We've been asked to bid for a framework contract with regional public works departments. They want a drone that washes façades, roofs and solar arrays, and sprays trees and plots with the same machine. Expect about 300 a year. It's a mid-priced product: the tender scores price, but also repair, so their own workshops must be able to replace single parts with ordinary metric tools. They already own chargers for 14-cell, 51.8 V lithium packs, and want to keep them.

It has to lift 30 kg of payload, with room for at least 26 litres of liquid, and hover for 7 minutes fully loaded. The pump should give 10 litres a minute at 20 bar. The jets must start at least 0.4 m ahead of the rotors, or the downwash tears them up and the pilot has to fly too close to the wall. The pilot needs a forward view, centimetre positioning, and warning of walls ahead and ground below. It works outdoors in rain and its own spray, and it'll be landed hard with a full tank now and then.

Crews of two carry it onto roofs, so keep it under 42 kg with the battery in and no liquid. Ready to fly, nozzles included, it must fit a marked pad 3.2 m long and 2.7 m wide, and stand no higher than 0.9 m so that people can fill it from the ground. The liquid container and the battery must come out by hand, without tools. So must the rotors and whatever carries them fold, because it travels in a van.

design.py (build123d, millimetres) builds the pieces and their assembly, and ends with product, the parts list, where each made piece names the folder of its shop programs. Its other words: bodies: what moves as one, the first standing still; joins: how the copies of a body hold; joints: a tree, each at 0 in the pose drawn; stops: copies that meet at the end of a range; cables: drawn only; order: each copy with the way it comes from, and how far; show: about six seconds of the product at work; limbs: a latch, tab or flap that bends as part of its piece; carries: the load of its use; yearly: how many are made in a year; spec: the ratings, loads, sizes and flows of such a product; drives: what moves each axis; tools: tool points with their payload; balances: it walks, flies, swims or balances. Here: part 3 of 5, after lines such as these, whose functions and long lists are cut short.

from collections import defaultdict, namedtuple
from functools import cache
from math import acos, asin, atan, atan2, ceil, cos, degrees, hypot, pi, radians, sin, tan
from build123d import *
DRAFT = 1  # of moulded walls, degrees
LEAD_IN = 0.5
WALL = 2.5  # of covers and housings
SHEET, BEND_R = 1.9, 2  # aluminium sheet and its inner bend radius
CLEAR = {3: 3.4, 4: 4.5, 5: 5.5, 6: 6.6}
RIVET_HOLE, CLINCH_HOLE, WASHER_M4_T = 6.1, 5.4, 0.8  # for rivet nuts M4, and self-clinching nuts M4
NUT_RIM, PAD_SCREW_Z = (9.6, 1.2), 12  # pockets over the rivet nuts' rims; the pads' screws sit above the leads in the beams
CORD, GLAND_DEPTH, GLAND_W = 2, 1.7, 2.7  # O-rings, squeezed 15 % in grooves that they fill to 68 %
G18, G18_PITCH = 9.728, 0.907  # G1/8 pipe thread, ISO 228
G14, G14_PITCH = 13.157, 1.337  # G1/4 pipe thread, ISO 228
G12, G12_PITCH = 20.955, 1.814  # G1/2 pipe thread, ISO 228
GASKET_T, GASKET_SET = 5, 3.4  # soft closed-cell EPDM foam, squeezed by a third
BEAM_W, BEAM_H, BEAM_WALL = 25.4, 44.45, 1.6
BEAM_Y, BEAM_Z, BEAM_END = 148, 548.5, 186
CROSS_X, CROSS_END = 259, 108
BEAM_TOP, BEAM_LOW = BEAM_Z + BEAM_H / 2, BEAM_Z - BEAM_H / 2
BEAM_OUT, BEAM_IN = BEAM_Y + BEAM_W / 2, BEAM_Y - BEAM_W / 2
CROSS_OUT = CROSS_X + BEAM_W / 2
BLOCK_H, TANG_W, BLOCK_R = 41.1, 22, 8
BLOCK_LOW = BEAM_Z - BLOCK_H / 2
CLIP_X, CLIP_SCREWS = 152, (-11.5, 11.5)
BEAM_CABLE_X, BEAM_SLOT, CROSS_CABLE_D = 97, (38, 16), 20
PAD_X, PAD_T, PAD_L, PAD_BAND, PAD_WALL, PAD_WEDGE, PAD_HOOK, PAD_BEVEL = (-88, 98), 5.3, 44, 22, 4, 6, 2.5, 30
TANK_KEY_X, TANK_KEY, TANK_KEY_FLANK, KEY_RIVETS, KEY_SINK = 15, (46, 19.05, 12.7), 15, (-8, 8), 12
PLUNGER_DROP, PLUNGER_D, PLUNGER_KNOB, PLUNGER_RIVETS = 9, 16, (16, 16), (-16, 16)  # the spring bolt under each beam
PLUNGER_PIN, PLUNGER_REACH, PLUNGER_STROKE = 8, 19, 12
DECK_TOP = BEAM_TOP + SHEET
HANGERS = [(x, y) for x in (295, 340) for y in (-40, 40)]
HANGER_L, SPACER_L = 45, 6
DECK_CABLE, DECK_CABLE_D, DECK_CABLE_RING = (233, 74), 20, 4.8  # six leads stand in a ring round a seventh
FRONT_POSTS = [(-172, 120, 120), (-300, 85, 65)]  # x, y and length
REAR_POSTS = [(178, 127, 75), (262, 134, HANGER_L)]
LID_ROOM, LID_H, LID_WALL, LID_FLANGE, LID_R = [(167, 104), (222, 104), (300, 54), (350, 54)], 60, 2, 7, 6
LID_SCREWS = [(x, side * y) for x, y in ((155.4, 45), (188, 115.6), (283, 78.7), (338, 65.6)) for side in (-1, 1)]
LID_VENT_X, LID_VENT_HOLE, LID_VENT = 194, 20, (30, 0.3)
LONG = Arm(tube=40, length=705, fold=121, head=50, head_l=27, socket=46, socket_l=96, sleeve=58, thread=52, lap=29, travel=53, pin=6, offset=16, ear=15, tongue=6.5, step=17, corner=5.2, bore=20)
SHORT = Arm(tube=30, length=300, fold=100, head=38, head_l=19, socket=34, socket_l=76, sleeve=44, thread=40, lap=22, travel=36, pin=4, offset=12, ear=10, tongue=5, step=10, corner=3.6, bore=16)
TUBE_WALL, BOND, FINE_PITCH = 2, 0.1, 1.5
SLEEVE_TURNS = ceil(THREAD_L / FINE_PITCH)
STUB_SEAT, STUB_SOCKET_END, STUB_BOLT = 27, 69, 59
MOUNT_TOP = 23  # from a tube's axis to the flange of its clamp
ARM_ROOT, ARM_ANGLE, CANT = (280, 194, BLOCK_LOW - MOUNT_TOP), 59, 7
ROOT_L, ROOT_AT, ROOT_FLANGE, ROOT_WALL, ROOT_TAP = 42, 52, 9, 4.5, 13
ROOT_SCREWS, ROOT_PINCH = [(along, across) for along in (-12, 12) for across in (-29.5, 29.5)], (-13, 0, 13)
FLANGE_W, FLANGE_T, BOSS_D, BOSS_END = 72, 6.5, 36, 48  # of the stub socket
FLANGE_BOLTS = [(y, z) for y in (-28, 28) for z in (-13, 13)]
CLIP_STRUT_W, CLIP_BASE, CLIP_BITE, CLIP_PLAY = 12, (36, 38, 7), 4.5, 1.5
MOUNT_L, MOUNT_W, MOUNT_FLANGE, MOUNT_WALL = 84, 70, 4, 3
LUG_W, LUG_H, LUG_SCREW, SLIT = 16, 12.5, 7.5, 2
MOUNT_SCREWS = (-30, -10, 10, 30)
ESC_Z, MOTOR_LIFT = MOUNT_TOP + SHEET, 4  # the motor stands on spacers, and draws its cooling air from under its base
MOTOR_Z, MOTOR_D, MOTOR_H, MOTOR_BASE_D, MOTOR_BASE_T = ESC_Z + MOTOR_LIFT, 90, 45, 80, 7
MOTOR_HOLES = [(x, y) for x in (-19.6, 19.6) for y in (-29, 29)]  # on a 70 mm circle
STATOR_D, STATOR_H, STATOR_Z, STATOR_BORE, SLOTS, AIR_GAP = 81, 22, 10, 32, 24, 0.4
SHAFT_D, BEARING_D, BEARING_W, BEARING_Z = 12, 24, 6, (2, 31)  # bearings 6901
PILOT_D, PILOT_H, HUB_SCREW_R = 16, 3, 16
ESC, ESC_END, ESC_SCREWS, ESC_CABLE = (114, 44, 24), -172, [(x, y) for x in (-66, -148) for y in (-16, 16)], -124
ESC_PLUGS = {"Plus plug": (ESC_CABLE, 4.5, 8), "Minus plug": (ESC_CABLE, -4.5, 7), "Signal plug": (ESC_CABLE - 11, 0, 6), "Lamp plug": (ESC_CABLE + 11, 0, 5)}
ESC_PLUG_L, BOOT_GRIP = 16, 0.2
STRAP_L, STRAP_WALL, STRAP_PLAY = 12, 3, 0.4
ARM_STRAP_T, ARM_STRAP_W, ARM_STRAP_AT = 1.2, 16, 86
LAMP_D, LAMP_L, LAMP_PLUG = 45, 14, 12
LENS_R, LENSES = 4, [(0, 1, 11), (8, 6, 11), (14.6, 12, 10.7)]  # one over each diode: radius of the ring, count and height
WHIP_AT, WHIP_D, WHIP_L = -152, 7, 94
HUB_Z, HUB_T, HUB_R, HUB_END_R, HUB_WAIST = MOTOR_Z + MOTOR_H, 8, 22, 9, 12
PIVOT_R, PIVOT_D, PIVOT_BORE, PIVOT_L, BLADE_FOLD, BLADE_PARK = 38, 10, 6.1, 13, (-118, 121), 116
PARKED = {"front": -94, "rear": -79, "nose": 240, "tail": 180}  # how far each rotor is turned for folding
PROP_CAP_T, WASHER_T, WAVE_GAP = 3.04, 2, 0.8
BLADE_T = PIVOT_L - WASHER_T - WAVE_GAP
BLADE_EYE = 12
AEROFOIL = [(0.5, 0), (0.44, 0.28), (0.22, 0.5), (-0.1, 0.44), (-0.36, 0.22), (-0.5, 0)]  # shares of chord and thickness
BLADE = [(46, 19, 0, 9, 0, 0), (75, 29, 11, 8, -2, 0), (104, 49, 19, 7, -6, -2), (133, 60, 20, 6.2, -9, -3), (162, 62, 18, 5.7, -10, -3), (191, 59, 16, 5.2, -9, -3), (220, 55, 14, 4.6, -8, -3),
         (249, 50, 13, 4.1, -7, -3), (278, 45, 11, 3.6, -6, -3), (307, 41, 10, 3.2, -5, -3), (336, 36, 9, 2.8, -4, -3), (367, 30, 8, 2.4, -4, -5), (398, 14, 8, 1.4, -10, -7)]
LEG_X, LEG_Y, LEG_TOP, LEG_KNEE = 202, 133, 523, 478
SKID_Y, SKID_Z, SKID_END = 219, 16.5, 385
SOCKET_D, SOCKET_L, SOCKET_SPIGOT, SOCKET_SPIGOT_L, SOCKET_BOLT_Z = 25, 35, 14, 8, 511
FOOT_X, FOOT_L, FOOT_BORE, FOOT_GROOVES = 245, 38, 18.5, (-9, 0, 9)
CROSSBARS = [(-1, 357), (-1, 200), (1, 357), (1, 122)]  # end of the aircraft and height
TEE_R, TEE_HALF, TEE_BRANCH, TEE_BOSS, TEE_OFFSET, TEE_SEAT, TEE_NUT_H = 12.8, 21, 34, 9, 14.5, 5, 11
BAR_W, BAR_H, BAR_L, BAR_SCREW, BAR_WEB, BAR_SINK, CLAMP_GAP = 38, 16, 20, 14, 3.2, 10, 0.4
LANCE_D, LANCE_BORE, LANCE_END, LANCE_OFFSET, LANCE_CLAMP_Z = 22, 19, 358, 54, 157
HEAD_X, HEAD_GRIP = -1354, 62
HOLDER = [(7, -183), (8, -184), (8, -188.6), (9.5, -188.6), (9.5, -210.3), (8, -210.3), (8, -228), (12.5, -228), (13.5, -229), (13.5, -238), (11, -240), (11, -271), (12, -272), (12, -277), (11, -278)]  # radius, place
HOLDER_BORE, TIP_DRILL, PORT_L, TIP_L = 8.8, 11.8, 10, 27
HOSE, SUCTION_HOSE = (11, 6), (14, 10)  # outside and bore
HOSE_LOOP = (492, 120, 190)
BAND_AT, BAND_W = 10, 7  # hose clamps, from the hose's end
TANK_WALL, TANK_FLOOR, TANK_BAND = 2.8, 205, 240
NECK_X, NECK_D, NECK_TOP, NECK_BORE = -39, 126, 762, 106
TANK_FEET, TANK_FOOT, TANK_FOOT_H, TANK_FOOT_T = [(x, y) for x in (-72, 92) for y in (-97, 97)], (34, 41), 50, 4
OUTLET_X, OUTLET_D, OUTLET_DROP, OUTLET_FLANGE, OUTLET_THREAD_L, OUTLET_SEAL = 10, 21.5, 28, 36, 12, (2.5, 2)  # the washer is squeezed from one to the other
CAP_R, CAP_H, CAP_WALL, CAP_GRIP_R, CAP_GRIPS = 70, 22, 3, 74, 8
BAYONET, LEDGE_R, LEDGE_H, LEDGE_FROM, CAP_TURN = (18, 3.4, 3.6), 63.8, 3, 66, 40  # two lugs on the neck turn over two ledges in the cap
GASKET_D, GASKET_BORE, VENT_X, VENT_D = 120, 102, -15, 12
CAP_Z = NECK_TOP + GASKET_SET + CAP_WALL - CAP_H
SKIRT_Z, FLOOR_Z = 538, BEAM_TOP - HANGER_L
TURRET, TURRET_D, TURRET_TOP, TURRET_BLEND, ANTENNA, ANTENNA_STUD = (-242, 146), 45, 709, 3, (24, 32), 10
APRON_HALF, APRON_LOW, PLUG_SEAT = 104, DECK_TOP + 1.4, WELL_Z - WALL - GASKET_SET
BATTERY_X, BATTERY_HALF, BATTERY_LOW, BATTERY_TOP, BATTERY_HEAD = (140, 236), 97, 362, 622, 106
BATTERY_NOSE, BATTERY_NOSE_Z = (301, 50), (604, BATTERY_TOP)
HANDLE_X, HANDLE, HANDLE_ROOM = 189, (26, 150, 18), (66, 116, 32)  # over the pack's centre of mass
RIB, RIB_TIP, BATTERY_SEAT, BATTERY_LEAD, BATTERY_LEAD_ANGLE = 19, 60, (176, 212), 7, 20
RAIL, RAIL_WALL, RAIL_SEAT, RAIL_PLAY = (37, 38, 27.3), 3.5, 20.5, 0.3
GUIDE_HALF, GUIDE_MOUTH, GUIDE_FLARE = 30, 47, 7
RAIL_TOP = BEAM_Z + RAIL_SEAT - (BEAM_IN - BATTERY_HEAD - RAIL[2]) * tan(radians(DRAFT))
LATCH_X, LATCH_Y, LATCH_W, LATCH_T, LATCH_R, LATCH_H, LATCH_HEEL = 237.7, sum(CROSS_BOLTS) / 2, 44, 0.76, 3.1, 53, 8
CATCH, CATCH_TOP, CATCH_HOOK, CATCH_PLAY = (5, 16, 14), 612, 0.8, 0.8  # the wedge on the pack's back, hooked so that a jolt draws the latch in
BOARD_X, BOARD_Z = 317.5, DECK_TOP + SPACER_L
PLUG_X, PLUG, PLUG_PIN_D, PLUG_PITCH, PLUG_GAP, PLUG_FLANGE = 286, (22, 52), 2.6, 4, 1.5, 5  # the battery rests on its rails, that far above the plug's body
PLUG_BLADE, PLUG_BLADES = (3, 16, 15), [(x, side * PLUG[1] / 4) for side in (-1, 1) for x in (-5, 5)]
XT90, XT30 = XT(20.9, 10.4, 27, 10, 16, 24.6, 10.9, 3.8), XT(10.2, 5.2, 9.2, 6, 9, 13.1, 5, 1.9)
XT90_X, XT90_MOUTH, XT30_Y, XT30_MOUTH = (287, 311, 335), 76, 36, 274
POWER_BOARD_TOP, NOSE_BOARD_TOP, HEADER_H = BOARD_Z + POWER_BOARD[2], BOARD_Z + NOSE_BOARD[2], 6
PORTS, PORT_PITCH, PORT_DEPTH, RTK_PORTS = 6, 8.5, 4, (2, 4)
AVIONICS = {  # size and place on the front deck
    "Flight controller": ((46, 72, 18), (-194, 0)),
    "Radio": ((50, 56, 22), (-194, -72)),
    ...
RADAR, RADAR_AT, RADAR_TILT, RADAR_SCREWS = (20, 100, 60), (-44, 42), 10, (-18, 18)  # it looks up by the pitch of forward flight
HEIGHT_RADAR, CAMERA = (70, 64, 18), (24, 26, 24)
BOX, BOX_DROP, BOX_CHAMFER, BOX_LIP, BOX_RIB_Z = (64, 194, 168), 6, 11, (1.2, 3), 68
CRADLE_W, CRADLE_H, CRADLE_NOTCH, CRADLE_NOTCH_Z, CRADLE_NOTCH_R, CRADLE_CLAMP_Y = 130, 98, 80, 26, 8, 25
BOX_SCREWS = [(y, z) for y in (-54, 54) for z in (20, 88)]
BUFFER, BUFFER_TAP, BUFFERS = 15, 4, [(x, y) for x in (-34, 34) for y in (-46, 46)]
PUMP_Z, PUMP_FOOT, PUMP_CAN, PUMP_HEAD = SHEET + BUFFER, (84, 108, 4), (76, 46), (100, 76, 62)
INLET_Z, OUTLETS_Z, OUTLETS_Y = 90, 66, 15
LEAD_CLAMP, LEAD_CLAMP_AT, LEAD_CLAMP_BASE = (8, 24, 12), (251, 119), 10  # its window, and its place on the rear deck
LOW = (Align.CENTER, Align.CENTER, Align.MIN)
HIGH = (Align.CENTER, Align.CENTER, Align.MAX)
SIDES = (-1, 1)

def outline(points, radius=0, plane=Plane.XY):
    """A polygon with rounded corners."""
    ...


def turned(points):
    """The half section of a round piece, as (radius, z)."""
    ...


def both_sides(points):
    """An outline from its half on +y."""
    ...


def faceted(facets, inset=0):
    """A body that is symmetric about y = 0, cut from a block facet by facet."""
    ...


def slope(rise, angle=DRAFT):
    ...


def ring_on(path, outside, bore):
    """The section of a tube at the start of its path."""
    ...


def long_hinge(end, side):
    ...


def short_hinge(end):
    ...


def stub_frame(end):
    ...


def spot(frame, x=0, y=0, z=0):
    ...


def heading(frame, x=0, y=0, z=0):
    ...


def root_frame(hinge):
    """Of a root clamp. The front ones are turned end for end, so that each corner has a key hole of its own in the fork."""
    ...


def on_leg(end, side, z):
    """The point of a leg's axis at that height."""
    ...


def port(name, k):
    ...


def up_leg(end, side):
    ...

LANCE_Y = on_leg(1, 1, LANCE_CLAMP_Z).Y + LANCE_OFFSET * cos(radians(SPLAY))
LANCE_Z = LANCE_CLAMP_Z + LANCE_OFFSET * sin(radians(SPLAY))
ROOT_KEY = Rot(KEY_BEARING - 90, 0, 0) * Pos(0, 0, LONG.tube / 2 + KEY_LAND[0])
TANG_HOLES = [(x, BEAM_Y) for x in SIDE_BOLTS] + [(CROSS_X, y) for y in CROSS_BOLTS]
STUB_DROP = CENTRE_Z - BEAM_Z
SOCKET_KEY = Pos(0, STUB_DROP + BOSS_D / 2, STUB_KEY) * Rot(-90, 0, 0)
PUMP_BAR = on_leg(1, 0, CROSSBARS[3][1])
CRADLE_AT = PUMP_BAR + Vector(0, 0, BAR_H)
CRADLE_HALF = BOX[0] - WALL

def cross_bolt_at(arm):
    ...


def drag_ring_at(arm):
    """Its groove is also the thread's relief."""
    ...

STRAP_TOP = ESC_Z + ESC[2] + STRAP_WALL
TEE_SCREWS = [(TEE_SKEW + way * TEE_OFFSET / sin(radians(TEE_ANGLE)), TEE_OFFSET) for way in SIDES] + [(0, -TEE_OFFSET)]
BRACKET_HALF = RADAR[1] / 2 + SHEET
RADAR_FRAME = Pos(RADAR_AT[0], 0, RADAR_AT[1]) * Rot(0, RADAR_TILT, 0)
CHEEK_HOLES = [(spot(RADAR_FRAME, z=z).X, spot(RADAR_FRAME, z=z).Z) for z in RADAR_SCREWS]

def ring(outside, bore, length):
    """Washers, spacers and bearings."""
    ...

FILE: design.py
def make_motor_bell():
    """The magnet ring, the vented cap with its pilot for the hub, and the shaft."""
    outer, inner, low, shaft = MOTOR_D / 2, STATOR_D / 2 + AIR_GAP, MOTOR_BASE_T + 0.8, SHAFT_D / 2
    top = BEARING_Z[1] + BEARING_W
    outside = [(outer, low), (outer, 33), (outer - 1.5, 36.5), (30, 43), (HUB_R + 2, MOTOR_H), (PILOT_D / 2 - 0.05, MOTOR_H), (PILOT_D / 2 - 0.05, MOTOR_H + PILOT_H), (0, MOTOR_H + PILOT_H)]
    inside = [(0, 0.5), (shaft + 1.5, 0.5), (shaft + 1.5, BEARING_Z[0]), (shaft, BEARING_Z[0]), (shaft, top), (shaft + 1.5, top), (shaft + 1.5, top + 1), (30, top + 1), (inner, 35), (inner, low)]
    with BuildPart() as bell:
        revolve(turned(outside + inside), Axis.Z)
        with Locations((0, 0, 33)):
            with PolarLocations(outer - 4, 12, 15):
                Box(12, 9, 10, align=LOW, mode=Mode.SUBTRACT)
        with Locations((0, 0, MOTOR_H)):
            with PolarLocations(HUB_SCREW_R, 3, 60):
                Hole(4 / 2, 6.6)
    return bell.part


def make_speed_controller():
    """A potted case with cooling fins; the origin is under the motor's axis, on the plate."""
    length, width, height = ESC
    with BuildPart() as case:
        with Locations((ESC_END, 0)):
            Box(length, width, height, align=(Align.MIN, Align.CENTER, Align.MIN))
        with Locations((ESC_END + 30, 0, height)):
            with GridLocations(0, 6, 1, 8):
                Box(length, 3.5, 4, align=(Align.MIN, Align.CENTER, Align.MAX), mode=Mode.SUBTRACT)
        with Locations(*ESC_SCREWS, (ESC_END + STRAP_L / 2, 0, height - 7)):
            Cylinder(3 / 2, 7, align=LOW, mode=Mode.SUBTRACT)
        for x, y, d in ESC_PLUGS.values():
            with Locations((x, y)):
                Cylinder(d / 2, ESC_PLUG_L, align=LOW, mode=Mode.SUBTRACT)
    return case.part


def booted_plug(name):
    """Along z into the controller; its boot seals in the socket."""
    with BuildPart() as plug:
        Cylinder((ESC_PLUGS[name][2] + BOOT_GRIP) / 2, ESC_PLUG_L, align=LOW)
        chamfer(plug.edges().group_by(Axis.Z)[-1], LEAD_IN)
    return plug.part


def lamp(arm):
    """Along z from the tube's end. It is pushed in on an O-ring, and pulled out to free the drive."""
    r, bore = LAMP_D / 2, arm.tube / 2 - TUBE_WALL
    plug, floor, low, high = bore - 0.1, bore - GLAND_DEPTH, (-LAMP_PLUG - GLAND_W) / 2, (GLAND_W - LAMP_PLUG) / 2
    with BuildPart() as lens:
        revolve(turned([(0, -LAMP_PLUG), (plug - 1, -LAMP_PLUG), (plug, 1 - LAMP_PLUG), (plug, low), (floor, low), (floor, high), (plug, high), (plug, 0), (r, 0), (r, LAMP_L), (0, LAMP_L)]), Axis.Z)
        fillet(lens.edges().group_by(Axis.Z)[-1], LAMP_L - 4)
        for radius, count, z in LENSES:
            with Locations((0, 0, z)):
                with PolarLocations(radius, count, 15):
                    Sphere(LENS_R, rotation=(0, 90, 0))
    return lens.part


def make_whip_antenna():
    """Hangs from its own band round the tube, which runs along z."""
    with BuildPart() as whip:
        with Locations((0, 0, -4)):
            add(ring(LONG.tube + 3, LONG.tube, 8))
        with Locations(Plane.XZ.offset(LONG.tube / 2 + 0.5)):
            Cylinder(WHIP_D / 2 + 1.5, 12, align=LOW)
            Cone(WHIP_D / 2, WHIP_D / 2 - 0.7, WHIP_L, align=LOW)
    return whip.part


def aerofoil(radius, chord, angle, thick, ahead, above):
    """A blade's section, with its leading edge toward +y."""
    camber, faces = 0.04 * chord * min(angle / 8, 1), []
    for side in SIDES:
        points = [Vector(0, u * chord, side * v * thick + camber * (1 - 4 * u * u)).rotate(Axis.X, angle) + Vector(radius - PIVOT_R, ahead, above + BLADE_T / 2) for u, v in AEROFOIL]
        faces.append(Edge.make_spline(points[::side], parameters=list(range(len(AEROFOIL)))))
    return Face(Wire(faces))


def make_anticlockwise_blade():
    """Along x from its pivot."""
    with BuildPart() as blade:
        loft([aerofoil(*row) for row in BLADE])
        Cylinder(BLADE_EYE, BLADE_T, align=LOW)
        Hole((PIVOT_D + 0.1) / 2)
    return blade.part


def make_clockwise_blade():
    with BuildPart() as blade:
        mirror(make_anticlockwise_blade(), Plane.XZ)
    return blade.part


# Bought: battery, avionics and sensors


def make_battery():
    """Its foot and the tips of its ribs are tapered. The ribs' roots fill the rails' mouths, so that the pack does not rock on its plug."""
    (front, rear), (nose_end, nose_half), (nose_low, nose_top) = BATTERY_X, BATTERY_NOSE, BATTERY_NOSE_Z
    head_z, root = BEAM_Z + GUIDE_MOUTH + 1, RIB / 2 + RAIL_PLAY + GUIDE_FLARE - 0.1
    rib = [(1, BATTERY_LOW), (RIB / 2, BATTERY_LOW + RIB_TIP), (RIB / 2, BEAM_Z + GUIDE_HALF - 0.5), (root, head_z - 1), (root, head_z)]
    leads = [((rear - BATTERY_LEAD, 0, BATTERY_LOW), 0, -BATTERY_LEAD_ANGLE), ((0, BATTERY_HALF - BATTERY_LEAD, BATTERY_LOW), 90, -BATTERY_LEAD_ANGLE)]
    with BuildPart() as pack:
        extrude(outline(both_sides([(front, BATTERY_HALF), (rear, BATTERY_HALF)]), 6, Plane.XY.offset(BATTERY_LOW)), BATTERY_TOP - BATTERY_LOW)
        extrude(outline([(CLIP_X + side * x, z) for side in SIDES for x, z in rib[::side]], plane=Plane.XZ), BATTERY_HEAD, both=True)
        add(faceted(leads), mode=Mode.INTERSECT)
        for start, low in ((front, head_z), (BATTERY_SEAT[0], RAIL_TOP)):
            extrude(outline(both_sides([(start, BATTERY_HEAD), (BATTERY_SEAT[1], BATTERY_HEAD)]), 2, Plane.XY.offset(low)), BATTERY_TOP - low)
        extrude(outline(both_sides([(rear - 10, nose_half), (nose_end, nose_half)]), 8, Plane.XY.offset(nose_low)), nose_top - nose_low)
        with Locations(*[(PLUG_X + x, y, nose_low) for x, y in PLUG_BLADES]):
            Box(PLUG_BLADE[0], PLUG_BLADE[1] + 1, PLUG_BLADE[2], align=LOW, mode=Mode.SUBTRACT)  # sprung contacts, which float 0.5 each way
        extrude(outline([(rear, CATCH_TOP - CATCH_HOOK), (rear + CATCH[0], CATCH_TOP), (rear + CATCH[0], CATCH_TOP - 1), (rear, CATCH_TOP - CATCH[2])], plane=Plane.XZ.offset(-LATCH_Y)), CATCH[1] / 2, both=True)
        with Locations((HANDLE_X, 0, BATTERY_TOP)):
            Box(*HANDLE, align=LOW)
        fillet(pack.edges().group_by(Axis.Z)[-1], 4)
        with Locations((HANDLE_X + HANDLE_ROOM[0] / 2, 0, BATTERY_TOP + HANDLE[2] / 2)):
            Box(rear - front, *HANDLE_ROOM[1:], align=(Align.MAX, Align.CENTER, Align.MAX), mode=Mode.SUBTRACT)  # it drains forward
        with Locations(*[(rear + 28, side * 24, nose_top) for side in SIDES]):
            Cylinder(8, 3, align=LOW)  # power button and charge gauge
    return pack.part


def make_battery_plug():
    """Two blades a pole, and data contacts on a flying lead. Its body stands up through the rear cover's shelf, and its flange bears the gasket."""
    with BuildPart() as plug:
        with BuildSketch():
            RectangleRounded(*PLUG, 2)
        extrude(amount=BATTERY_NOSE_Z[0] - PLUG_GAP - POWER_BOARD_TOP)
        with BuildSketch(Plane.XY.offset(PLUG_SEAT - POWER_BOARD_TOP)):
            RectangleRounded(*(size + 2 * PLUG_FLANGE for size in PLUG), 2 + PLUG_FLANGE)
        extrude(amount=-2)
        with Locations(*[(x, y, BATTERY_NOSE_Z[0] - PLUG_GAP - POWER_BOARD_TOP) for x, y in PLUG_BLADES]):
            Box(*PLUG_BLADE, align=LOW)
        chamfer(plug.edges().group_by(Axis.Z)[-1], 1)
    return plug.part


def module(size):
    """A potted case with a row of sockets in its top."""
    with BuildPart() as case:
        with BuildSketch():
            RectangleRounded(*size[:2], 4)
        extrude(amount=size[2])
        chamfer(case.edges().group_by(Axis.Z)[-1], 1.5)
        with Locations((0, 0, size[2])):
            with GridLocations(0, PORT_PITCH, 1, PORTS):
                Box(5, 7, PORT_DEPTH, align=HIGH, mode=Mode.SUBTRACT)
    return case.part


def keyed(width, height, plane):
    """The section of an XT connector, which goes in one way only."""
    half, cut = height / 2, height / 4
    return outline(both_sides([(-width / 2, half), (width / 2 - cut, half), (width / 2, half - cut)]), plane=plane)


def xt_socket(xt):
    """Lies on the board, with its mouth at z = 0 and y up."""
    with BuildPart() as socket:
        Box(xt.width, xt.height, xt.length, align=HIGH)
        extrude(keyed(xt.width - 1.6, xt.height - 1.6, Plane.XY), -xt.depth, mode=Mode.SUBTRACT)
    return socket.part


def xt_plug(xt):
    with BuildPart() as plug:
        extrude(keyed(xt.width - 1.6, xt.height - 1.6, Plane.XY), -xt.depth)
        extrude(keyed(xt.width, xt.height - 0.2, Plane.XY), xt.grip)
    return plug.part


def make_rtk_antenna():
    d, height = ANTENNA
    with BuildPart() as antenna:
        revolve(turned([(0, -ANTENNA_STUD), (3, -ANTENNA_STUD), (3, 0), (d / 2, 0), (d / 2, height - 2), (d / 2 - 2, height), (0, height)]), Axis.Z)
    return antenna.part


def make_antenna_nut():
    with BuildPart() as nut:
        with BuildSketch():
            RegularPolygon(10 / 2, 6, major_radius=False)
        extrude(amount=3.2)
        Hole(6 / 2)
    return nut.part


def make_obstacle_radar():
    with BuildPart() as radar:
        Box(*RADAR)
        fillet(radar.edges().filter_by(Axis.Y), 4)
        with Locations(*[Plane.XZ.location * Pos(0, z, side * (RADAR[1] / 2 - 4)) for z in RADAR_SCREWS for side in SIDES]):
            Cylinder(4 / 2, 8, mode=Mode.SUBTRACT)
    return radar.part


def make_height_radar():
    """Hangs from z = 0 by one M5 screw."""
    with BuildPart() as radar:
        with BuildSketch():
            RectangleRounded(*HEIGHT_RADAR[:2], 8)
        extrude(amount=-HEIGHT_RADAR[2])
        Cylinder(5 / 2, 10, align=HIGH, mode=Mode.SUBTRACT)
    return radar.part


def make_camera():
    """Hangs from z = 0 by one M5 screw, and looks to -x."""
    with BuildPart() as camera:
        Box(*CAMERA, align=HIGH)
        fillet(camera.edges().filter_by(Axis.X), 3)
        with Locations((-CAMERA[0] / 2, 0, -CAMERA[2] / 2 - 2)):
            Cylinder(7, 16, rotation=(0, 90, 0))
        Cylinder(5 / 2, 10, align=HIGH, mode=Mode.SUBTRACT)
    return camera.part


# Bought: water path

PUMP_ROTOR_D, PUMP_SHAFT_D, CRANK_H = 44, 12, 12


def make_pump_body():
    """Foot, motor can with its stator, crank room, and the valve head with its bypass knob. Its sprung valves keep the tank from siphoning"""
    can, can_h = PUMP_CAN
    with BuildPart() as pump:
        with BuildSketch():
            RectangleRounded(*PUMP_FOOT[:2], 8)
        extrude(amount=PUMP_FOOT[2])
        with Locations(*BUFFERS):
            Hole(CLEAR[4] / 2)
        Cylinder(can / 2, can_h, align=LOW)
        with BuildSketch(Plane.XY.offset(can_h)):
            RectangleRounded(*PUMP_HEAD[:2], 12)
        extrude(amount=PUMP_HEAD[2])
        with Locations((0, 0, can_h + PUMP_HEAD[2])):
            Cylinder(15, 20, align=LOW)
        shaft, room = PUMP_SHAFT_D / 2 + 0.03, PUMP_ROTOR_D / 2 + 0.5
        revolve(turned([(0, 0), (shaft, 0), (shaft, 9), (room, 9), (room, 39), (shaft, 39), (shaft, can_h), (18, can_h), (18, can_h + CRANK_H), (0, can_h + CRANK_H)]), Axis.Z, mode=Mode.SUBTRACT)
        with Locations((0, 0, OUTLETS_Z - 4)):
            Cylinder(28, INLET_Z - OUTLETS_Z + 10, align=LOW, mode=Mode.SUBTRACT)  # valve chamber
        for end, y, z, thread in [(-1, 0, INLET_Z, G14), *((1, side * OUTLETS_Y, OUTLETS_Z, G18) for side in SIDES)]:
            with Locations(Plane((end * PUMP_HEAD[0] / 2, y, z), z_dir=(end, 0, 0))):
                Cylinder(thread / 2, PORT_L, align=HIGH, mode=Mode.SUBTRACT)
                Cylinder(0.35 * thread, PUMP_HEAD[0] / 3, align=HIGH, mode=Mode.SUBTRACT)
    return pump.part


def make_pump_rotor():
    """Shaft, magnet rotor and eccentric"""
    with BuildPart() as rotor:
        with Locations((0, 0, 2)):
            Cylinder(PUMP_SHAFT_D / 2, PUMP_CAN[1] + CRANK_H - 3, align=LOW)
        with Locations((0, 0, 9.5)):
            Cylinder(PUMP_ROTOR_D / 2, 29, align=LOW)
        with Locations((2.5, 0, PUMP_CAN[1] + 1)):
            Cylinder(14, CRANK_H - 3, align=LOW)
    return rotor.part


def barbs(hose, start, length):
    """Four barbs for a hose of that bore, as (radius, z)."""
    step = length / 5
    return [(hose / 2, start), *(point for k in range(1, 5) for point in ((hose / 2 - 0.05, start + k * step), (hose / 2 + 0.4, start + k * step))), (hose / 2 - 0.1, start + length)]


TAIL_FLATS, TAIL_HEX_H, TAIL_L, TAIL_BORE = 14, 5, 20, 4


def make_hose_tail():
    with BuildPart() as tail:
        revolve(turned([(0, -7), (G18 / 2, -7), (G18 / 2, 0), *barbs(HOSE[1], TAIL_HEX_H, TAIL_L), (0, TAIL_HEX_H + TAIL_L)]), Axis.Z)
        with BuildSketch():
            RegularPolygon(TAIL_FLATS / 2, 6, major_radius=False)
        extrude(amount=TAIL_HEX_H)
        Hole(TAIL_BORE / 2)
    return tail.part


def make_washing_tip():
    """G1/4, a 25 degree fan from a 1.4 mm orifice."""
    with BuildPart() as tip:
        revolve(turned([(3, -7), (G14 / 2, -7), (G14 / 2, 0), (8, 0), (8, 9), (9.5, 11), (9.5, TIP_L - 5), (6.5, TIP_L), (0.7, TIP_L), (0.7, TIP_L - 4), (3, TIP_L - 8)]), Axis.Z)
        with BuildSketch():
            RegularPolygon(17 / 2, 6, major_radius=False)
            Circle(4, mode=Mode.SUBTRACT)
        extrude(amount=8)
        with Locations((0, 0, TIP_L)):
            Box(1.6, 20, 3, mode=Mode.SUBTRACT)
    return tip.part


ELBOW_BORE, ELBOW_REACH, METER_L, METER_D, COUPLING_L, COUPLING_MOUTH = 14, 18, 36, 28, 36, 26
SHANK_END = -OUTLET_SEAL[1] - OUTLET_THREAD_L
STRAINER_SLOT, STRAINER_SLOTS = 0.5, 24  # finer than half of a tip's orifice


def make_outlet_strainer():
    """A bulkhead fitting. It goes in by the filler, and its G1/2 shank passes down through the tank's floor"""
    bore, top = ELBOW_BORE / 2, TANK_WALL + 3
    with BuildPart() as strainer:
        revolve(turned([(bore, SHANK_END), (G12 / 2, SHANK_END), (G12 / 2, TANK_WALL), (OUTLET_FLANGE / 2, TANK_WALL), (OUTLET_FLANGE / 2, top), (bore, top)]), Axis.Z)
        with BuildSketch(Plane.XY.offset(top)):
            RegularPolygon(19 / 2, 6, major_radius=False)
        extrude(amount=34)
        Cylinder(bore, top + 32, align=LOW, mode=Mode.SUBTRACT)
        with Locations((0, 0, top)):
            with PolarLocations(bore, STRAINER_SLOTS, 180 / STRAINER_SLOTS):
                Box(8, STRAINER_SLOT, 27, align=LOW, mode=Mode.SUBTRACT)
    return strainer.part


def make_outlet_elbow():
    """The bulkhead's nut: it draws a rubber washer against the moulded face of the floor"""
    top, low, bore = -OUTLET_SEAL[1], -OUTLET_DROP - 11, ELBOW_BORE / 2
    outside = [(0, low), (14, low), (14, top - 4), (OUTLET_FLANGE / 2, top - 4), (OUTLET_FLANGE / 2, top)]
    with BuildPart() as elbow:
        revolve(turned([*outside, (G12 / 2, top), (G12 / 2, SHANK_END - 2), (bore, SHANK_END - 2), (bore, low + 4), (0, low + 4)]), Axis.Z)
        with Locations(Plane((ELBOW_REACH, 0, -OUTLET_DROP), z_dir=(1, 0, 0))):
            Cylinder(10, 9, align=HIGH)
            Cylinder(G14 / 2, ELBOW_REACH - 2, align=HIGH, mode=Mode.SUBTRACT)
    return elbow.part


def make_coupling_socket():
    """Along z from its G1/4 thread; it stays on the tank. A valve in each half shuts when the thumb latch lets the plug go"""
    with BuildPart() as socket:
        revolve(turned([(0, -7), (G14 / 2, -7), (G14 / 2, 0), (11, 0), (11, COUPLING_MOUTH), (6, COUPLING_MOUTH), (6, 10), (0, 10)]), Axis.Z)
        with Locations((0, -10, COUPLING_MOUTH - 6)):
            Box(12, 6, 10, align=(Align.CENTER, Align.MAX, Align.CENTER))
        Hole(7.5 / 2)
    return socket.part

def make_coupling_plug():
    """Stays on the hose"""
    with BuildPart() as plug:
        revolve(turned([(0, 10), (6, 10), (6, COUPLING_MOUTH), (9, COUPLING_MOUTH), (9, COUPLING_L), *barbs(SUCTION_HOSE[1], COUPLING_L, 24), (0, COUPLING_L + 24)]), Axis.Z)
        Hole(7.5 / 2)
    return plug.part


def make_flow_meter():
    """Along z, from its G1/4 thread in the pump's inlet to its barbs"""
    with BuildPart() as meter:
        revolve(turned([(0, -7), (G14 / 2, -7), (G14 / 2, 0), (9, 0), (9, 6), (METER_D / 2, 8), (METER_D / 2, METER_L - 8), (9, METER_L - 6), (9, METER_L), *barbs(SUCTION_HOSE[1], METER_L, 24), (0, METER_L + 24)]), Axis.Z)
        Hole(7.5 / 2)
    return meter.part


def make_cap_vent():
    with BuildPart() as vent:
        revolve(turned([(1.5, -6), (VENT_D / 2, -6), (VENT_D / 2 + 1.5, -CAP_WALL), (VENT_D / 2, -CAP_WALL), (VENT_D / 2, 0), (9, 0), (9, 6), (6, 8), (5, 14), (1.5, 14)]), Axis.Z)
    return vent.part


def hose(start, bends, end, size):
    """Straight off the fitting at each end, and curved between."""
    with BuildLine() as way:
        first, last = Line(start, bends[0]), Line(bends[-1], end)
        Spline(*bends, tangents=(first % 0, last % 0))
    with BuildPart() as tube:
        sweep(ring_on(way.wire(), *size), way.wire())
    return tube.part


PUMP_AT = CRADLE_AT + Vector(0, 0, PUMP_Z)
TAIL_REACH = PUMP_HEAD[0] / 2 + TAIL_HEX_H
SUCTION_ENDS = Vector(OUTLET_X + ELBOW_REACH + COUPLING_L, 0, TANK_FLOOR - OUTLET_DROP), PUMP_AT + Vector(-PUMP_HEAD[0] / 2 - METER_L, 0, INLET_Z)


def make_suction_hose():
    start, end = SUCTION_ENDS
    return hose(start, [start + Vector(26, 0, 0), end - Vector(26, 0, 0)], end, SUCTION_HOSE)


def pressure_ends(side):
    return PUMP_AT + Vector(TAIL_REACH, side * OUTLETS_Y, OUTLETS_Z), Vector(HEAD_X + HOLDER[0][1] + TAIL_HEX_H, side * LANCE_Y, LANCE_Z)


def pressure_hose(side):
    start, end = pressure_ends(side)
    loop = [start + Vector(22, 0, 0), (HOSE_LOOP[0], side * HOSE_LOOP[1], HOSE_LOOP[2]), (LANCE_END + 5, side * LANCE_Y, LANCE_Z)]
    return hose(start, loop, end, HOSE)


def make_left_pressure_hose():
    return pressure_hose(-1)


def make_right_pressure_hose():
    return pressure_hose(1)


# Where each copy stands, what it moves with, and when it goes in

places, bodies = defaultdict(list), defaultdict(list, frame=[])
order, joins, joints, stops, drives, cables = [], [], [], [], [], []
UP, DOWN, X, Y = Vector(0, 0, 1), Vector(0, 0, -1), Vector(1, 0, 0), Vector(0, 1, 0)
CORNERS = [(end, side) for end in SIDES for side in SIDES]
OVER = Rot(180, 0, 0)


def listed(vector):
    return [round(v, 5) for v in Vector(vector)]


def at(point, z_dir=UP, x_dir=None):
    return Plane(point, x_dir=x_dir, z_dir=z_dir).location


def copies(piece, spots, body="frame"):
    names = [f"{piece}-{len(places[piece]) + k + 1}" for k in range(len(spots))]
    places[piece] += spots
    bodies[body] += names
    return names


def put(steps, piece, spots, way=None, travel=40, body="frame", **how):
    """Places copies, which come from that way, or else each from its own +z; those that come alike share a step."""
    names, ways = copies(piece, spots, body), defaultdict(list)
    for name, place in zip(names, spots):
        ways[tuple(listed(way or heading(place, z=1)))].append(name)
    steps += [{"put": alike, "from": list(direction), "travel": travel, **how} for direction, alike in ways.items()]
    return names


def put_group(steps, name, inner, way, travel):
    steps += [{"group": name, "steps": inner}, {"put": ["@" + name], "from": listed(way), "travel": travel}]


def bolt(steps, piece, nut, spots, grip, body="frame"):
    """Screws through that thickness, with their nuts."""
    names = put(steps, piece, spots, travel=grip + 15, body=body)
    put(steps, nut, [place * Pos(0, 0, -grip) * OVER for place in spots], travel=12, body=body)
    return names


def washered(steps, piece, spots, travel):
    put(steps, "Washer M4", spots, travel=travel)
    put(steps, piece, [place * Pos(0, 0, WASHER_M4_T) for place in spots], travel=travel)


def pinch_screws(collar, along, height):
    return [collar * at((x, -LUG_W / 2, height), -Y) for x in along]


def join(firsts, seconds, kind):
    joins.extend([a, b, kind] for a, b in zip(firsts, seconds))


def fit_tank_lock(side):
    name, key = f"{'left' if side < 0 else 'right'} tank bolt", Pos(TANK_KEY_X, side * BEAM_Y, BEAM_TOP)
    put(order, "Tank key", [key])
    put(order, "Pad screw", [key * Pos(x, 0, PAD_WALL) for x in KEY_RIVETS], travel=25)
    place = Pos(TANK_KEY_X, side * BEAM_Y, BEAM_LOW - PLUNGER_DROP) * Rot(0, 0, 90 - 90 * side)
    unit = copies("Spring bolt body", [place]) + copies("Spring bolt pin", [place], name)
    order.append({"put": unit, "from": listed(DOWN), "travel": 30})
    put(order, "Pad screw", [place * Pos(x, 0, PLUNGER_DROP - PAD_WALL) * OVER for x in PLUNGER_RIVETS], travel=25)
    joints.append({"name": name, "type": "slide", "on": "frame", "moves": name, "at": listed(place.position), "axis": listed(side * Y), "range": [0, PLUNGER_STROKE], "holds_by": unit})
    stops.extend({"joint": name, "at": end, "between": unit} for end in (0, PLUNGER_STROKE))


def fit_frame():
    flips = {(1, 1): Rot(0, 0, 0), (1, -1): OVER, (-1, -1): Rot(0, 0, 180), (-1, 1): Rot(0, 180, 0)}
    for end in SIDES:
        steps = [] if end > 0 else order
        put(steps, "Cross beam", [Pos(end * CROSS_X, 0, BEAM_Z) * Rot(0, 0, 90 - 90 * end)])
        face = at((end * CROSS_OUT, 0, BEAM_Z), end * X, end * Y)
        boss = put(steps, "Stub socket", [face])
        inner = face * Pos(0, 0, -BEAM_W)
        put(steps, "Crush sleeve", [inner * Pos(y, z) for y, z in FLANGE_BOLTS], -end * X)
        put(steps, "Stub socket bolt", [face * Pos(y, z, FLANGE_T) for y, z in FLANGE_BOLTS], travel=50)
        put(steps, "Washer M5", [inner * Pos(y, z) * OVER for y, z in FLANGE_BOLTS], travel=12)
        put(steps, "Lock nut M5", [inner * Pos(y, z, -1) * OVER for y, z in FLANGE_BOLTS], travel=12)
        put(steps, "Stub grommet", [face * Pos(0, STUB_DROP, FLANGE_T)], travel=60)
        join(put(steps, "Stub tube", [stub_frame(end)], end * X, 60), boss, "glue")
        put(steps, "Short key screw, thread lock", [face * SOCKET_KEY], travel=15)
        put(steps, "Cross beam grommet", [inner * Pos(0, STUB_DROP) * OVER], travel=15)
        for side in SIDES:
            put(steps, "Corner block", [Pos(0, 0, BEAM_Z) * flips[end, side]], side * Y, 70)
            socket = Pos(end * LEG_X, side * LEG_Y, BLOCK_LOW)
            put(steps, "Leg socket", [socket], DOWN)
            put(steps, "Leg socket screw, thread lock", [socket * Pos(0, 0, BLOCK_H - SOCKET_SPIGOT_L)], travel=50)
        if end > 0:
            put_group(order, "rear end", steps, X, 90)
            continue
        for side in SIDES:
            put(order, "Side beam", [Pos(0, side * BEAM_Y, BEAM_Z)], X, 90)
            put(order, "Beam grommet", [Pos(way * BEAM_CABLE_X, side * BEAM_Y, BEAM_LOW) * OVER for way in SIDES], travel=15)
    steps = []
    front = put(steps, "Front deck", [Pos(0, 0, BEAM_TOP) * Rot(0, 0, 180)])
    join(put(steps, "Clinch nut", [Pos(-x, y, BEAM_TOP) * OVER for x, y in LID_SCREWS], travel=10), front * len(LID_SCREWS), "press")
    put_group(order, "front deck", steps, UP, 40)
    put(order, "Rear deck", [Pos(0, 0, BEAM_TOP)])
    put(order, "Battery latch", [Pos(CROSS_X, LATCH_Y, DECK_TOP)])
    for (x, y), sheet in zip(TANG_HOLES, (0, SHEET, SHEET, SHEET)):
        put(order, "Beam bolt", [Pos(end * x, side * y, BEAM_TOP + sheet + LATCH_T * (end * x == CROSS_X and side > 0)) for end, side in CORNERS], travel=60)
        put(order, "Lock nut M5", [Pos(end * x, side * y, BEAM_LOW) * OVER for end, side in CORNERS], travel=12)
    put(order, "Tail grommet", [Pos(CROSS_X, 0, DECK_TOP)], travel=15)
    for side in SIDES:
        seats = [at((x, side * BEAM_OUT, BEAM_Z + PAD_SCREW_Z), side * Y) for x in PAD_X]
        seats += [Pos(TANK_KEY_X + x, side * BEAM_Y, BEAM_TOP) for x in KEY_RIVETS]
        seats += [Pos(TANK_KEY_X + x, side * BEAM_Y, BEAM_LOW) * OVER for x in PLUNGER_RIVETS]
        join(put(order, "Rivet nut", seats, travel=15), [f"Side beam-{(3 + side) // 2}"] * len(seats), "press")
        put(order, "Tank pad", [at((x, side * BEAM_Y, BEAM_Z), side * X, side * Y) for x in PAD_X], side * Y)
        put(order, "Pad screw", [at((x, side * (BEAM_OUT + PAD_WALL), BEAM_Z + PAD_SCREW_Z), side * Y) for x in PAD_X], travel=20)
        fit_tank_lock(side)
        join(put(order, "Harness clamp", [Pos(CLIP_X, side * BEAM_Y, BEAM_LOW) * OVER]), [f"Side beam-{(3 + side) // 2}"], "glue")
        for end, clip in ((-1, "Upper arm clip"), (1, "Lower arm clip")):
            put(order, clip, [at((end * CLIP_X, side * BEAM_OUT, BEAM_Z), side * X, side * Y)], side * Y)
            seats = [at((end * CLIP_X + x, side * (BEAM_OUT + CLIP_BASE[2] - slope(abs(x), DRAFT * 0.6)), BEAM_Z), side * Y) for x in CLIP_SCREWS]
            washered(order, "Clip screw", seats, 20)
        rail = at((CLIP_X, side * BEAM_IN, BEAM_Z), -side * Y, X)
        put(order, "Battery rail", [rail])
        put(order, "Rail screw", [rail * Pos(x, 0, RAIL_WALL) for x in CLIP_SCREWS], travel=50)
    for end, posts in ((-1, FRONT_POSTS), (1, REAR_POSTS)):
        for x, y, length in posts:
            put(order, f"Post {length}", [Pos(x, side * y, DECK_TOP) for side in SIDES])
            put(order, "Panel screw", [at((x, side * y, BEAM_TOP), DOWN) for side in SIDES], travel=15)


def bar_clamp(steps, frame, carried=None, bracket=0):
    """A saddle on the frame's +z side of a tube along its x, with what hangs on it; then the cap. Gives the screws' places."""
    inner = []
    saddle = put(inner, "Bar saddle", [frame])
    if carried:
        put(inner, carried[0], [frame * Pos(0, 0, BAR_H) * carried[1]], heading(frame, z=1))
        put(inner, "Saddle screw, thread lock", [frame * Pos(0, 0, BAR_H - BAR_WEB) * OVER], travel=25)
    put_group(steps, saddle[0], inner, heading(frame, z=1), 30)
    put(steps, "Bar cap", [frame * OVER], travel=30)
    return saddle[0], [frame * OVER * Pos(0, side * BAR_SCREW, BAR_H + bracket) for side in SIDES]


def fit_landing_gear():
    hoops = {}
    for side in SIDES:
        steps = []
        hoops[side] = put(steps, "Skid hoop", [Rot(0, 0, 90 - 90 * side)])[0]
        for end in SIDES:
            join(put(steps, "Foot sleeve", [Pos(end * FOOT_X, side * SKID_Y, SKID_Z)], along=hoops[side]), [hoops[side]], "press")
        put_group(order, hoops[side], steps, DOWN, 50)
        bolt(order, "Leg bolt", "Lock nut M4", [at((end * LEG_X, side * (LEG_Y - SOCKET_D / 2), SOCKET_BOLT_Z), -side * Y) for end in SIDES], SOCKET_D)
    bars = []
    for (end, height), piece in zip(CROSSBARS, ("Upper crossbar", "Front crossbar", "Upper crossbar", "Rear crossbar")):
        normal = up_leg(end, 1).cross(Y)
        bars += put(order, piece, [at(on_leg(end, 0, height), normal, Y.cross(normal))], end * X)
        for side in SIDES:
            leg = up_leg(end, side)
            tee = at(on_leg(end, side, height), leg.cross(-side * Y), leg)
            put(order, "Tee base", [tee], heading(tee, z=-1), 25)
            put(order, "Tee cap", [tee], travel=25)
            put(order, "Tee screw", [tee * Pos(x, y, TEE_SEAT) for x, y in TEE_SCREWS], travel=32)
            tees = f"Tee cap-{len(places['Tee cap'])}"
            join([tees, tees], [hoops[side], bars[-1]], "clamp")
    return hoops, bars


def round_leg(end, side, z, turn):
    """z up a leg, and x toward the middle of the aircraft, turned from there toward the other leg."""
    leg = up_leg(end, side)
    inward = leg.cross(end * Y)
    return at(on_leg(end, side, z), leg, inward.rotate(Axis((0, 0, 0), leg), end * side * turn))


def fit_sensors(bars):
    upper, lower = on_leg(-1, 0, CROSSBARS[0][1]), on_leg(-1, 0, CROSSBARS[1][1])
    hung = Rot(180, 0, -90)
    saddle, screws = bar_clamp(order, at(upper, DOWN, Y), ("Camera", hung), SHEET)
    bracket = Pos(upper + UP * BAR_H)
    put(order, "Radar bracket", [bracket], travel=15)
    put(order, "Bar clamp screw", screws, travel=35)
    put(order, "Obstacle radar", [bracket * RADAR_FRAME], -X, 60)
    put(order, "Bracket screw", [bracket * at((x, side * BRACKET_HALF, z), side * Y) for x, z in CHEEK_HOLES for side in SIDES], travel=15)
    join([saddle], [bars[0]], "clamp")
    saddle, screws = bar_clamp(order, at(lower, DOWN, Y), ("Height radar", hung))
    put(order, "Bar clamp screw", screws, travel=35)
    join([saddle], [bars[1]], "clamp")


def xt_mouth(xt, x, y, way):
    return at((x, y, POWER_BOARD_TOP + xt.height / 2), way, UP.cross(way))


MOUTHS = {
    "XT90": [xt_mouth(XT90, x, side * XT90_MOUTH, side * Y) for side in SIDES for x in XT90_X],
    "XT30": [xt_mouth(XT30, XT30_MOUTH, side * XT30_Y, -X) for side in SIDES],
}


def fit_electronics():
    for end in SIDES:
        put(order, f"Post {HANGER_L}", [Pos(end * x, y, FLOOR_Z) for x, y in HANGERS], DOWN)
        put(order, "Board spacer", [Pos(end * x, y, DECK_TOP) for x, y in HANGERS])
    put(order, "Nose board", [Pos(-BOARD_X, 0, BOARD_Z)])
    steps = []
    laminate = put(steps, "Power board", [Pos(BOARD_X, 0, BOARD_Z)])
    sockets = {kind: put(steps, f"{kind} socket", mouths, UP) for kind, mouths in MOUTHS.items()}
    soldered = put(steps, "Battery plug", [Pos(PLUG_X, 0, POWER_BOARD_TOP)]) + sockets["XT90"] + sockets["XT30"]
    join(soldered, laminate * len(soldered), "solder")
    put_group(order, "power board", steps, UP, 40)
    put(order, "Board screw", [Pos(end * x, y, top) for end, top in ((-1, NOSE_BOARD_TOP), (1, POWER_BOARD_TOP)) for x, y in HANGERS])
    for kind, mouths in MOUTHS.items():
        join(put(order, f"{kind} plug", mouths, travel=15), sockets[kind], "press")  # plugged into sprung contacts, and pulled by hand
    x, y = LEAD_CLAMP_AT
    join(put(order, "Lead clamp", [Pos(x, side * y, DECK_TOP) for side in SIDES]), ["Rear deck-1"] * 2, "glue")
    for piece, (_, (x, y)) in AVIONICS.items():
        join(put(order, piece, [Pos(x, y, DECK_TOP)]), ["Front deck-1"], "glue")  # by damping foam tape
    join(put(order, "Plug gasket", [Pos(PLUG_X, 0, PLUG_SEAT)]), soldered, "glue")  # self-adhesive


def fit_lid():
    lid = Pos(0, 0, DECK_TOP) * Rot(0, 0, 180)
    for side, piece in zip(SIDES, ("Supply grommet", "Deck grommet")):
        join(put(order, piece, [Pos(-DECK_CABLE[0], side * DECK_CABLE[1], DECK_TOP)], travel=15), ["Front deck-1"], "snap")
    join(put(order, "Lid gasket", [lid], travel=130), ["Front deck-1"], "glue")  # self-adhesive
    put(order, "Avionics lid", [lid], travel=130)
    put(order, "Panel screw", [lid * Pos(x, y, GASKET_SET + WALL) for x, y in LID_SCREWS], travel=15)
    put(order, "Lid grommet", [Pos(*tuple(port("RTK receiver", k))[:2], DECK_TOP + LID_H + LID_WALL) for k in RTK_PORTS], travel=15)
    join(put(order, "Lid vent", [lid * Pos(LID_VENT_X, 0, LID_H + LID_WALL)], travel=15), ["Avionics lid-1"], "glue")  # self-adhesive


Station = namedtuple("Station", "name arm hinge motor turn phase")


def long_station(name, end, side, turn):
    hinge = long_hinge(end, side)
    way = heading(hinge, z=1)
    motor = at(spot(hinge, z=LONG.length), UP.rotate(Axis((0, 0, 0), way), -end * side * CANT), way)
    return Station(name, LONG, hinge, motor, turn, -end * X)


def short_station(name, end, turn):
    hinge = short_hinge(end)
    return Station(name, SHORT, hinge, at(spot(hinge, z=SHORT.length), UP, end * X), turn, end * X)


# turn: 1 is anticlockwise from above; phase: the way that one blade points.
# The corners turn as on an X quadcopter and nose and tail against each other, so the flight controller gets a mixer of its own from these stations, not the standard one for six rotors.
STATIONS = [long_station("rear left", 1, -1, 1), long_station("rear right", 1, 1, -1), long_station("front left", -1, -1, -1), long_station("front right", -1, 1, 1), short_station("nose", -1, 1), short_station("tail", 1, -1)]


def fit_drive(steps, station, strap):
    """The leads are drawn up through the window and plugged in. Then the controller is lowered on its plate, the strap is slid over its end, and the motor follows."""
    inner, motor, body = [], station.motor, f"{station.name} arm"
    seat, up = motor * Pos(0, 0, MOTOR_Z), heading(motor, z=1)
    put(inner, "Controller plate", [motor * Pos(0, 0, MOUNT_TOP)], body=body)
    case = put(inner, "Speed controller", [motor * Pos(0, 0, ESC_Z)], body=body)
    put(inner, "Controller screw", [motor * Pos(x, y, MOUNT_TOP) * OVER for x, y in ESC_SCREWS], travel=15, body=body)
    for plug, (x, y, _) in ESC_PLUGS.items():
        join(put(inner, plug, [motor * Pos(x, y, ESC_Z)], -up, 25, body), case, "press")
    put_group(steps, f"{station.name} controller", inner, up, 60)
    steps[-1]["aside"] = {strap: listed(heading(motor, x=-STRAP_L - 2))}
    put(steps, "Motor spacer", [motor * Pos(x, y, ESC_Z) for x, y in MOTOR_HOLES], body=body)
    fixed = copies("Motor stator", [seat], body) + copies("Motor base", [seat], body) + copies("Motor bearing", [seat * Pos(0, 0, z) for z in BEARING_Z], body)
    bell = copies("Motor bell", [rotor_frame(station) * Pos(0, 0, MOTOR_Z)], f"{station.name} rotor")
    steps.append({"put": fixed + bell, "from": listed(up), "travel": 40})
    put(steps, "Motor screw, thread lock", [motor * Pos(x, y, MOUNT_TOP - MOUNT_FLANGE) * OVER for x, y in MOTOR_HOLES], travel=60, body=body)
    joints.append({"name": f"{station.name} rotor", "type": "hinge", "on": body, "moves": f"{station.name} rotor", "at": listed(seat.position), "axis": listed(heading(motor, z=station.turn))})
    drives.append({"joint": f"{station.name} rotor", "by": [fixed[0], bell[0]], "rated": 5, "peak": 10, "speed": 22800})


def rotor_frame(station):
    axis = heading(station.motor, z=1)
    return at(station.motor.position, axis, station.phase - axis * station.phase.dot(axis))


def ready_to_fold(station):
    """The blades lie together and point inward, and the sleeve is run back."""
    name = station.name
    return {f"{name} rotor": PARKED[name.split()[0]], f"{name} blade 2": -BLADE_PARK, f"{name} blade 3": BLADE_PARK, f"{name} sleeve.turn": 360 * SLEEVE_TURNS, f"{name} sleeve.slide": station.arm.travel}


def fit_arm(station):
    name, arm, hinge, motor = station[:4]
    steps, body, size = [], f"{name} arm", "Long" if arm == LONG else "Short"
    way, pin = heading(hinge, z=1), heading(hinge, y=1)
    upright = hinge if pin.Z > 0 else hinge * Rot(0, 0, 180)
    across = lambda z: upright * at((0, arm.socket / 2, z), Y, X)
    fork = put(steps, f"{size} fork", [hinge])
    join(put(steps, f"{size} drag ring", [hinge * Pos(0, 0, drag_ring_at(arm))]), fork, "press")  # stretched into its groove
    tongue = put(steps, f"{size} tongue", [hinge], body=body)
    join(put(steps, f"{size} hinge pin", [hinge * at((arm.offset, -arm.ear, 0), Y)]), fork, "glue")  # by retaining compound, which leaves the ears free of stress
    sleeve = put(steps, f"{size} lock sleeve", [hinge], travel=130, body=f"{name} sleeve")
    tube = put(steps, f"{name.capitalize()} arm tube", [hinge], travel=90, body=body)
    join(tube, tongue, "glue")
    bolt(steps, f"{size} cross bolt", "Lock nut M4", [across(cross_bolt_at(arm))], arm.socket, body)
    strap = put(steps, f"{size} controller strap", [motor * at((ESC_END, 0, 0), X, Y)], travel=250, body=body)
    if name.startswith("front"):
        join(put(steps, "Whip antenna", [at(spot(motor, WHIP_AT), way, UP.cross(way))], travel=250, body=body), tube, "clamp")
    join(put(steps, f"{size} window trim", [motor * at((ESC_CABLE, 0, 0), X, UP)], heading(motor, z=1), body=body), tube, "glue")
    mount = put(steps, f"{size} motor mount", [motor], way, 100, body)
    put(steps, "Short key screw, thread lock" if arm == LONG else "Key screw, thread lock", [motor * Pos(0, 0, MOUNT_TOP)], travel=15, body=body)
    put(steps, "Pinch screw, thread lock", pinch_screws(motor, MOUNT_SCREWS, -arm.tube / 2 - LUG_SCREW), travel=25, body=body)
    fit_drive(steps, station, strap[0])
    put(steps, "Controller screw", [motor * Pos(ESC_END + STRAP_L / 2, 0, STRAP_TOP - slope(STRAP_L / 2, DRAFT * 0.6))], travel=15, body=body)
    join(mount, tube, "clamp")
    inner, tip = [], hinge * Pos(0, 0, arm.length + MOUNT_L / 2)
    lens = put(inner, f"{size} arm lamp", [tip], body=body)
    join(put(inner, f"{size} lamp seal", [tip * Pos(0, 0, -LAMP_PLUG / 2)], -way, 15, body) * 2, lens + tube, "press")
    put_group(steps, f"{name} lamp", inner, way, 25)
    if arm == LONG:
        root = root_frame(hinge)
        clamp = put(order, "Root clamp", [root], DOWN)
        put(order, "Root screw, thread lock", [root * Pos(x, y, MOUNT_TOP - ROOT_FLANGE) * OVER for x, y in ROOT_SCREWS], travel=45)
        put_group(order, body, steps, way, 90)
        put(order, "Key screw, thread lock", [root * ROOT_KEY], travel=15)
        put(order, "Pinch screw, thread lock", pinch_screws(root, ROOT_PINCH, -arm.tube / 2 - LUG_SCREW), travel=25)
        join(clamp, fork, "clamp")
    else:
        put_group(order, body, steps, way, 70)
        bolt(order, "Short cross bolt", "Lock nut M4", [across(-STUB_BOLT)], arm.socket)
        join([f"Stub tube-{1 if way.X < 0 else 2}"], fork, "glue")
        join(put(order, "Arm strap", [hinge * Pos(0, 0, ARM_STRAP_AT)], body=body, in_place="tied"), tube, "tie")
    first = [name] + {"front left": ["rear left"], "front right": ["rear right"], "tail": ["rear right"]}.get(name, [])
    after = {}
    for each in first[::-1]:
        after |= ready_to_fold(next(s for s in STATIONS if s.name == each))
        if each != name:
            after[f"{each} fold"] = LONG.fold
    # The sleeve locks the open arm. Folded, a long arm is held by its clip, and a short one by its strap, looped round tube and stub
    joints.append({"name": f"{name} fold", "type": "hinge", "on": "frame", "moves": body, "at": listed(spot(hinge, arm.offset)), "axis": listed(pin), "range": [0, arm.fold], "after": after, "holds_by": [sleeve[0], fork[0]]})
    # The sleeve turns and slides on the tongue, between the cone and the cross bolt. Its thread is the fork's.
    joints.append({"name": f"{name} sleeve", "type": "turn-slide", "on": body, "moves": f"{name} sleeve", "at": listed(hinge.position), "axis": listed(way), "range": [0, arm.travel]})
    stops.append({"joint": f"{name} fold", "at": 0, "between": [tongue[0], fork[0]]})


def fit_propeller(station):
    name, body = station.name, f"{station.name} rotor"
    hub = rotor_frame(station) * Pos(0, 0, HUB_Z)
    pivots = [hub * Rot(0, 0, 120 * k) * Pos(PIVOT_R, 0, HUB_T) for k in range(3)]
    put(order, "Propeller hub", [hub], body=body)
    put(order, "Hub screw, thread lock", [hub * Rot(0, 0, 60 + 120 * k) * Pos(HUB_SCREW_R, 0, HUB_T) for k in range(3)], travel=25, body=body)
    put(order, "Blade bush", pivots, travel=10, body=body)
    put(order, "Blade washer", pivots, travel=20, body=body)
    blades = [put(order, "Anticlockwise blade" if station.turn > 0 else "Clockwise blade", [pivot * Pos(0, 0, WASHER_T)], travel=20, body=f"{name} blade {k + 1}")[0] for k, pivot in enumerate(pivots)]
    waves = put(order, "Blade wave washer", [pivot * Pos(0, 0, WASHER_T + BLADE_T) for pivot in pivots], travel=10, body=body)
    put(order, "Propeller cap", [hub * Pos(0, 0, HUB_T + PIVOT_L)], travel=10, body=body)
    put(order, "Blade screw, thread lock", [pivot * Pos(0, 0, PIVOT_L + PROP_CAP_T) for pivot in pivots], body=body)
    for k, pivot in enumerate(pivots):
        joints.append({"name": f"{name} blade {k + 1}", "type": "hinge", "on": body, "moves": f"{name} blade {k + 1}", "at": listed(pivot.position), "axis": listed(heading(hub, z=1)), "range": sorted(station.turn * limit for limit in BLADE_FOLD), "holds_by": [waves[k], blades[k]]})


def fit_housings():
    for end, piece in ((-1, "Nose housing"), (1, "Tail housing")):
        put(order, piece, [Pos()], DOWN, 110)
        put(order, "Panel screw", [at((end * x, y, FLOOR_Z - WALL), DOWN) for x, y in HANGERS], travel=15)


def fit_covers():
    steps = []
    put(steps, "Front cover", [Pos()])
    tops = [Pos(TURRET[0], side * TURRET[1], TURRET_TOP) for side in SIDES]
    put(steps, "RTK antenna", tops)
    put(steps, "Antenna nut", [top * Pos(0, 0, -WALL) * OVER for top in tops], travel=12)
    put_group(order, "front cover", steps, UP, 180)
    put(order, "Rear cover", [Pos()], UP, 130)
    put(order, "Panel screw", [Pos(x, side * y, DECK_TOP + length + WALL) for x, y, length in FRONT_POSTS + REAR_POSTS for side in SIDES])


def fit_tank():
    steps, outlet = [], Pos(OUTLET_X, 0, TANK_FLOOR)
    tank = put(steps, "Tank", [Pos()])
    join(put(steps, "Tank foot", [Pos(x, y, TANK_FLOOR - TANK_FOOT_H) for x, y in TANK_FEET], DOWN), tank * len(TANK_FEET), "weld")
    steps.append({"put": copies("Outlet strainer", [outlet]), "path": [[0, 0, 40], [NECK_X - OUTLET_X, 0, 0], [0, 0, NECK_TOP - TANK_FLOOR]]})
    put(steps, "Outlet washer", [outlet * OVER], travel=25)
    put(steps, "Outlet elbow", [outlet], DOWN, 60)
    mouth = outlet * at((ELBOW_REACH, 0, -OUTLET_DROP), X, DOWN)
    steps.append({"put": copies("Coupling socket", [mouth]) + copies("Coupling plug", [mouth]), "from": listed(X), "travel": 15})
    put_group(order, "tank", steps, UP, 600)
    order[-1]["aside"] = {f"Spring bolt pin-{k}": listed(Y * side * PLUNGER_STROKE) for k, side in enumerate(SIDES, 1)}
    join(tank * 4, [f"Tank pad-{k + 1}" for k in range(4)], "rests")
    steps, cap = [], Pos(NECK_X, 0, CAP_Z)
    lid = put(steps, "Filler cap", [cap], body="filler cap")
    gasket = put(steps, "Cap gasket", [cap * Pos(0, 0, CAP_H - CAP_WALL - GASKET_T)], DOWN, body="filler cap")
    join(gasket, lid, "press")  # stretched over the spigot
    put(steps, "Cap vent", [cap * Pos(VENT_X, 0, CAP_H)], body="filler cap")
    put_group(order, "filler cap", steps, UP, 40)
    axis = {"at": listed(cap.position), "axis": listed(UP)}
    order[-1]["turn"] = axis | {"angle": CAP_TURN - 2}
    joints.append({"name": "filler cap", "type": "hinge", "on": "frame", "moves": "filler cap", **axis, "range": [0, CAP_TURN], "holds_by": gasket + tank})
    stops.extend({"joint": "filler cap", "at": end, "between": lid + tank} for end in (0, CAP_TURN))


def fit_pump(bar):
    cradle, pump = Pos(CRADLE_AT), Pos(PUMP_AT)
    screws = []
    for side in SIDES:
        saddle, spots = bar_clamp(order, at(PUMP_BAR + Y * side * CRADLE_CLAMP_Y, DOWN, Y), bracket=SHEET)
        join([saddle], [bar], "clamp")
        screws += spots
    steps = []
    sheet = put(steps, "Pump cradle", [cradle * Rot(0, 0, 90)])
    nuts = put(steps, "Clinch nut", [cradle * at((end * (CRADLE_HALF - SHEET), y, z), -end * X) for end in SIDES for y, z in BOX_SCREWS], travel=10)
    join(nuts, sheet * len(nuts), "press")
    put(steps, "Rubber mount", [cradle * Pos(x, y, SHEET) for x, y in BUFFERS])
    put(steps, "Mount screw", [cradle * Pos(x, y) * OVER for x, y in BUFFERS], travel=15)
    put_group(order, "cradle", steps, X, 140)
    put(order, "Bar clamp screw", screws, travel=180)
    unit = copies("Pump body", [pump]) + copies("Pump rotor", [pump], "pump rotor")
    order.append({"put": unit, "path": [[0, 0, 3], [0, 0, 130], [150, 0, 0]]})
    washered(order, "Bracket screw", [pump * Pos(x, y, PUMP_FOOT[2]) for x, y in BUFFERS], 160)
    joints.append({"name": "pump", "type": "hinge", "on": "frame", "moves": "pump rotor", "at": listed(PUMP_AT), "axis": listed(UP)})
    drives.append({"joint": "pump", "by": unit, "rated": 1.6, "peak": 3, "speed": 18000})
    inlet = put(order, "Flow meter", [pump * at((-PUMP_HEAD[0] / 2, 0, INLET_Z), -X)], travel=25)
    outlets = put(order, "Pressure hose tail", [pump * at((PUMP_HEAD[0] / 2, side * OUTLETS_Y, OUTLETS_Z), X) for side in SIDES], travel=25)
    for end, piece in ((-1, "Pump box front"), (1, "Pump box rear")):
        half = cradle * at((0, 0, 0), end * X, end * Y)
        put(order, piece, [half], travel=115)
        put(order, "Bracket screw", [half * Pos(x, y, BOX[0]) for x, y in BOX_SCREWS], travel=15)
    return inlet, outlets


def fit_hose(name, clamp, fittings, ends, grip):
    """The clamps are threaded on, the hose is pushed onto the barbs, and the clamps are closed."""
    tube = put(order, name, [Pos()], in_place="threaded")
    join(tube * 2, fittings, "press")
    for point, way in ends:
        join(put(order, clamp, [at(point, way, UP.cross(way)) * Pos(0, 0, BAND_AT)], in_place="threaded"), tube, grip)
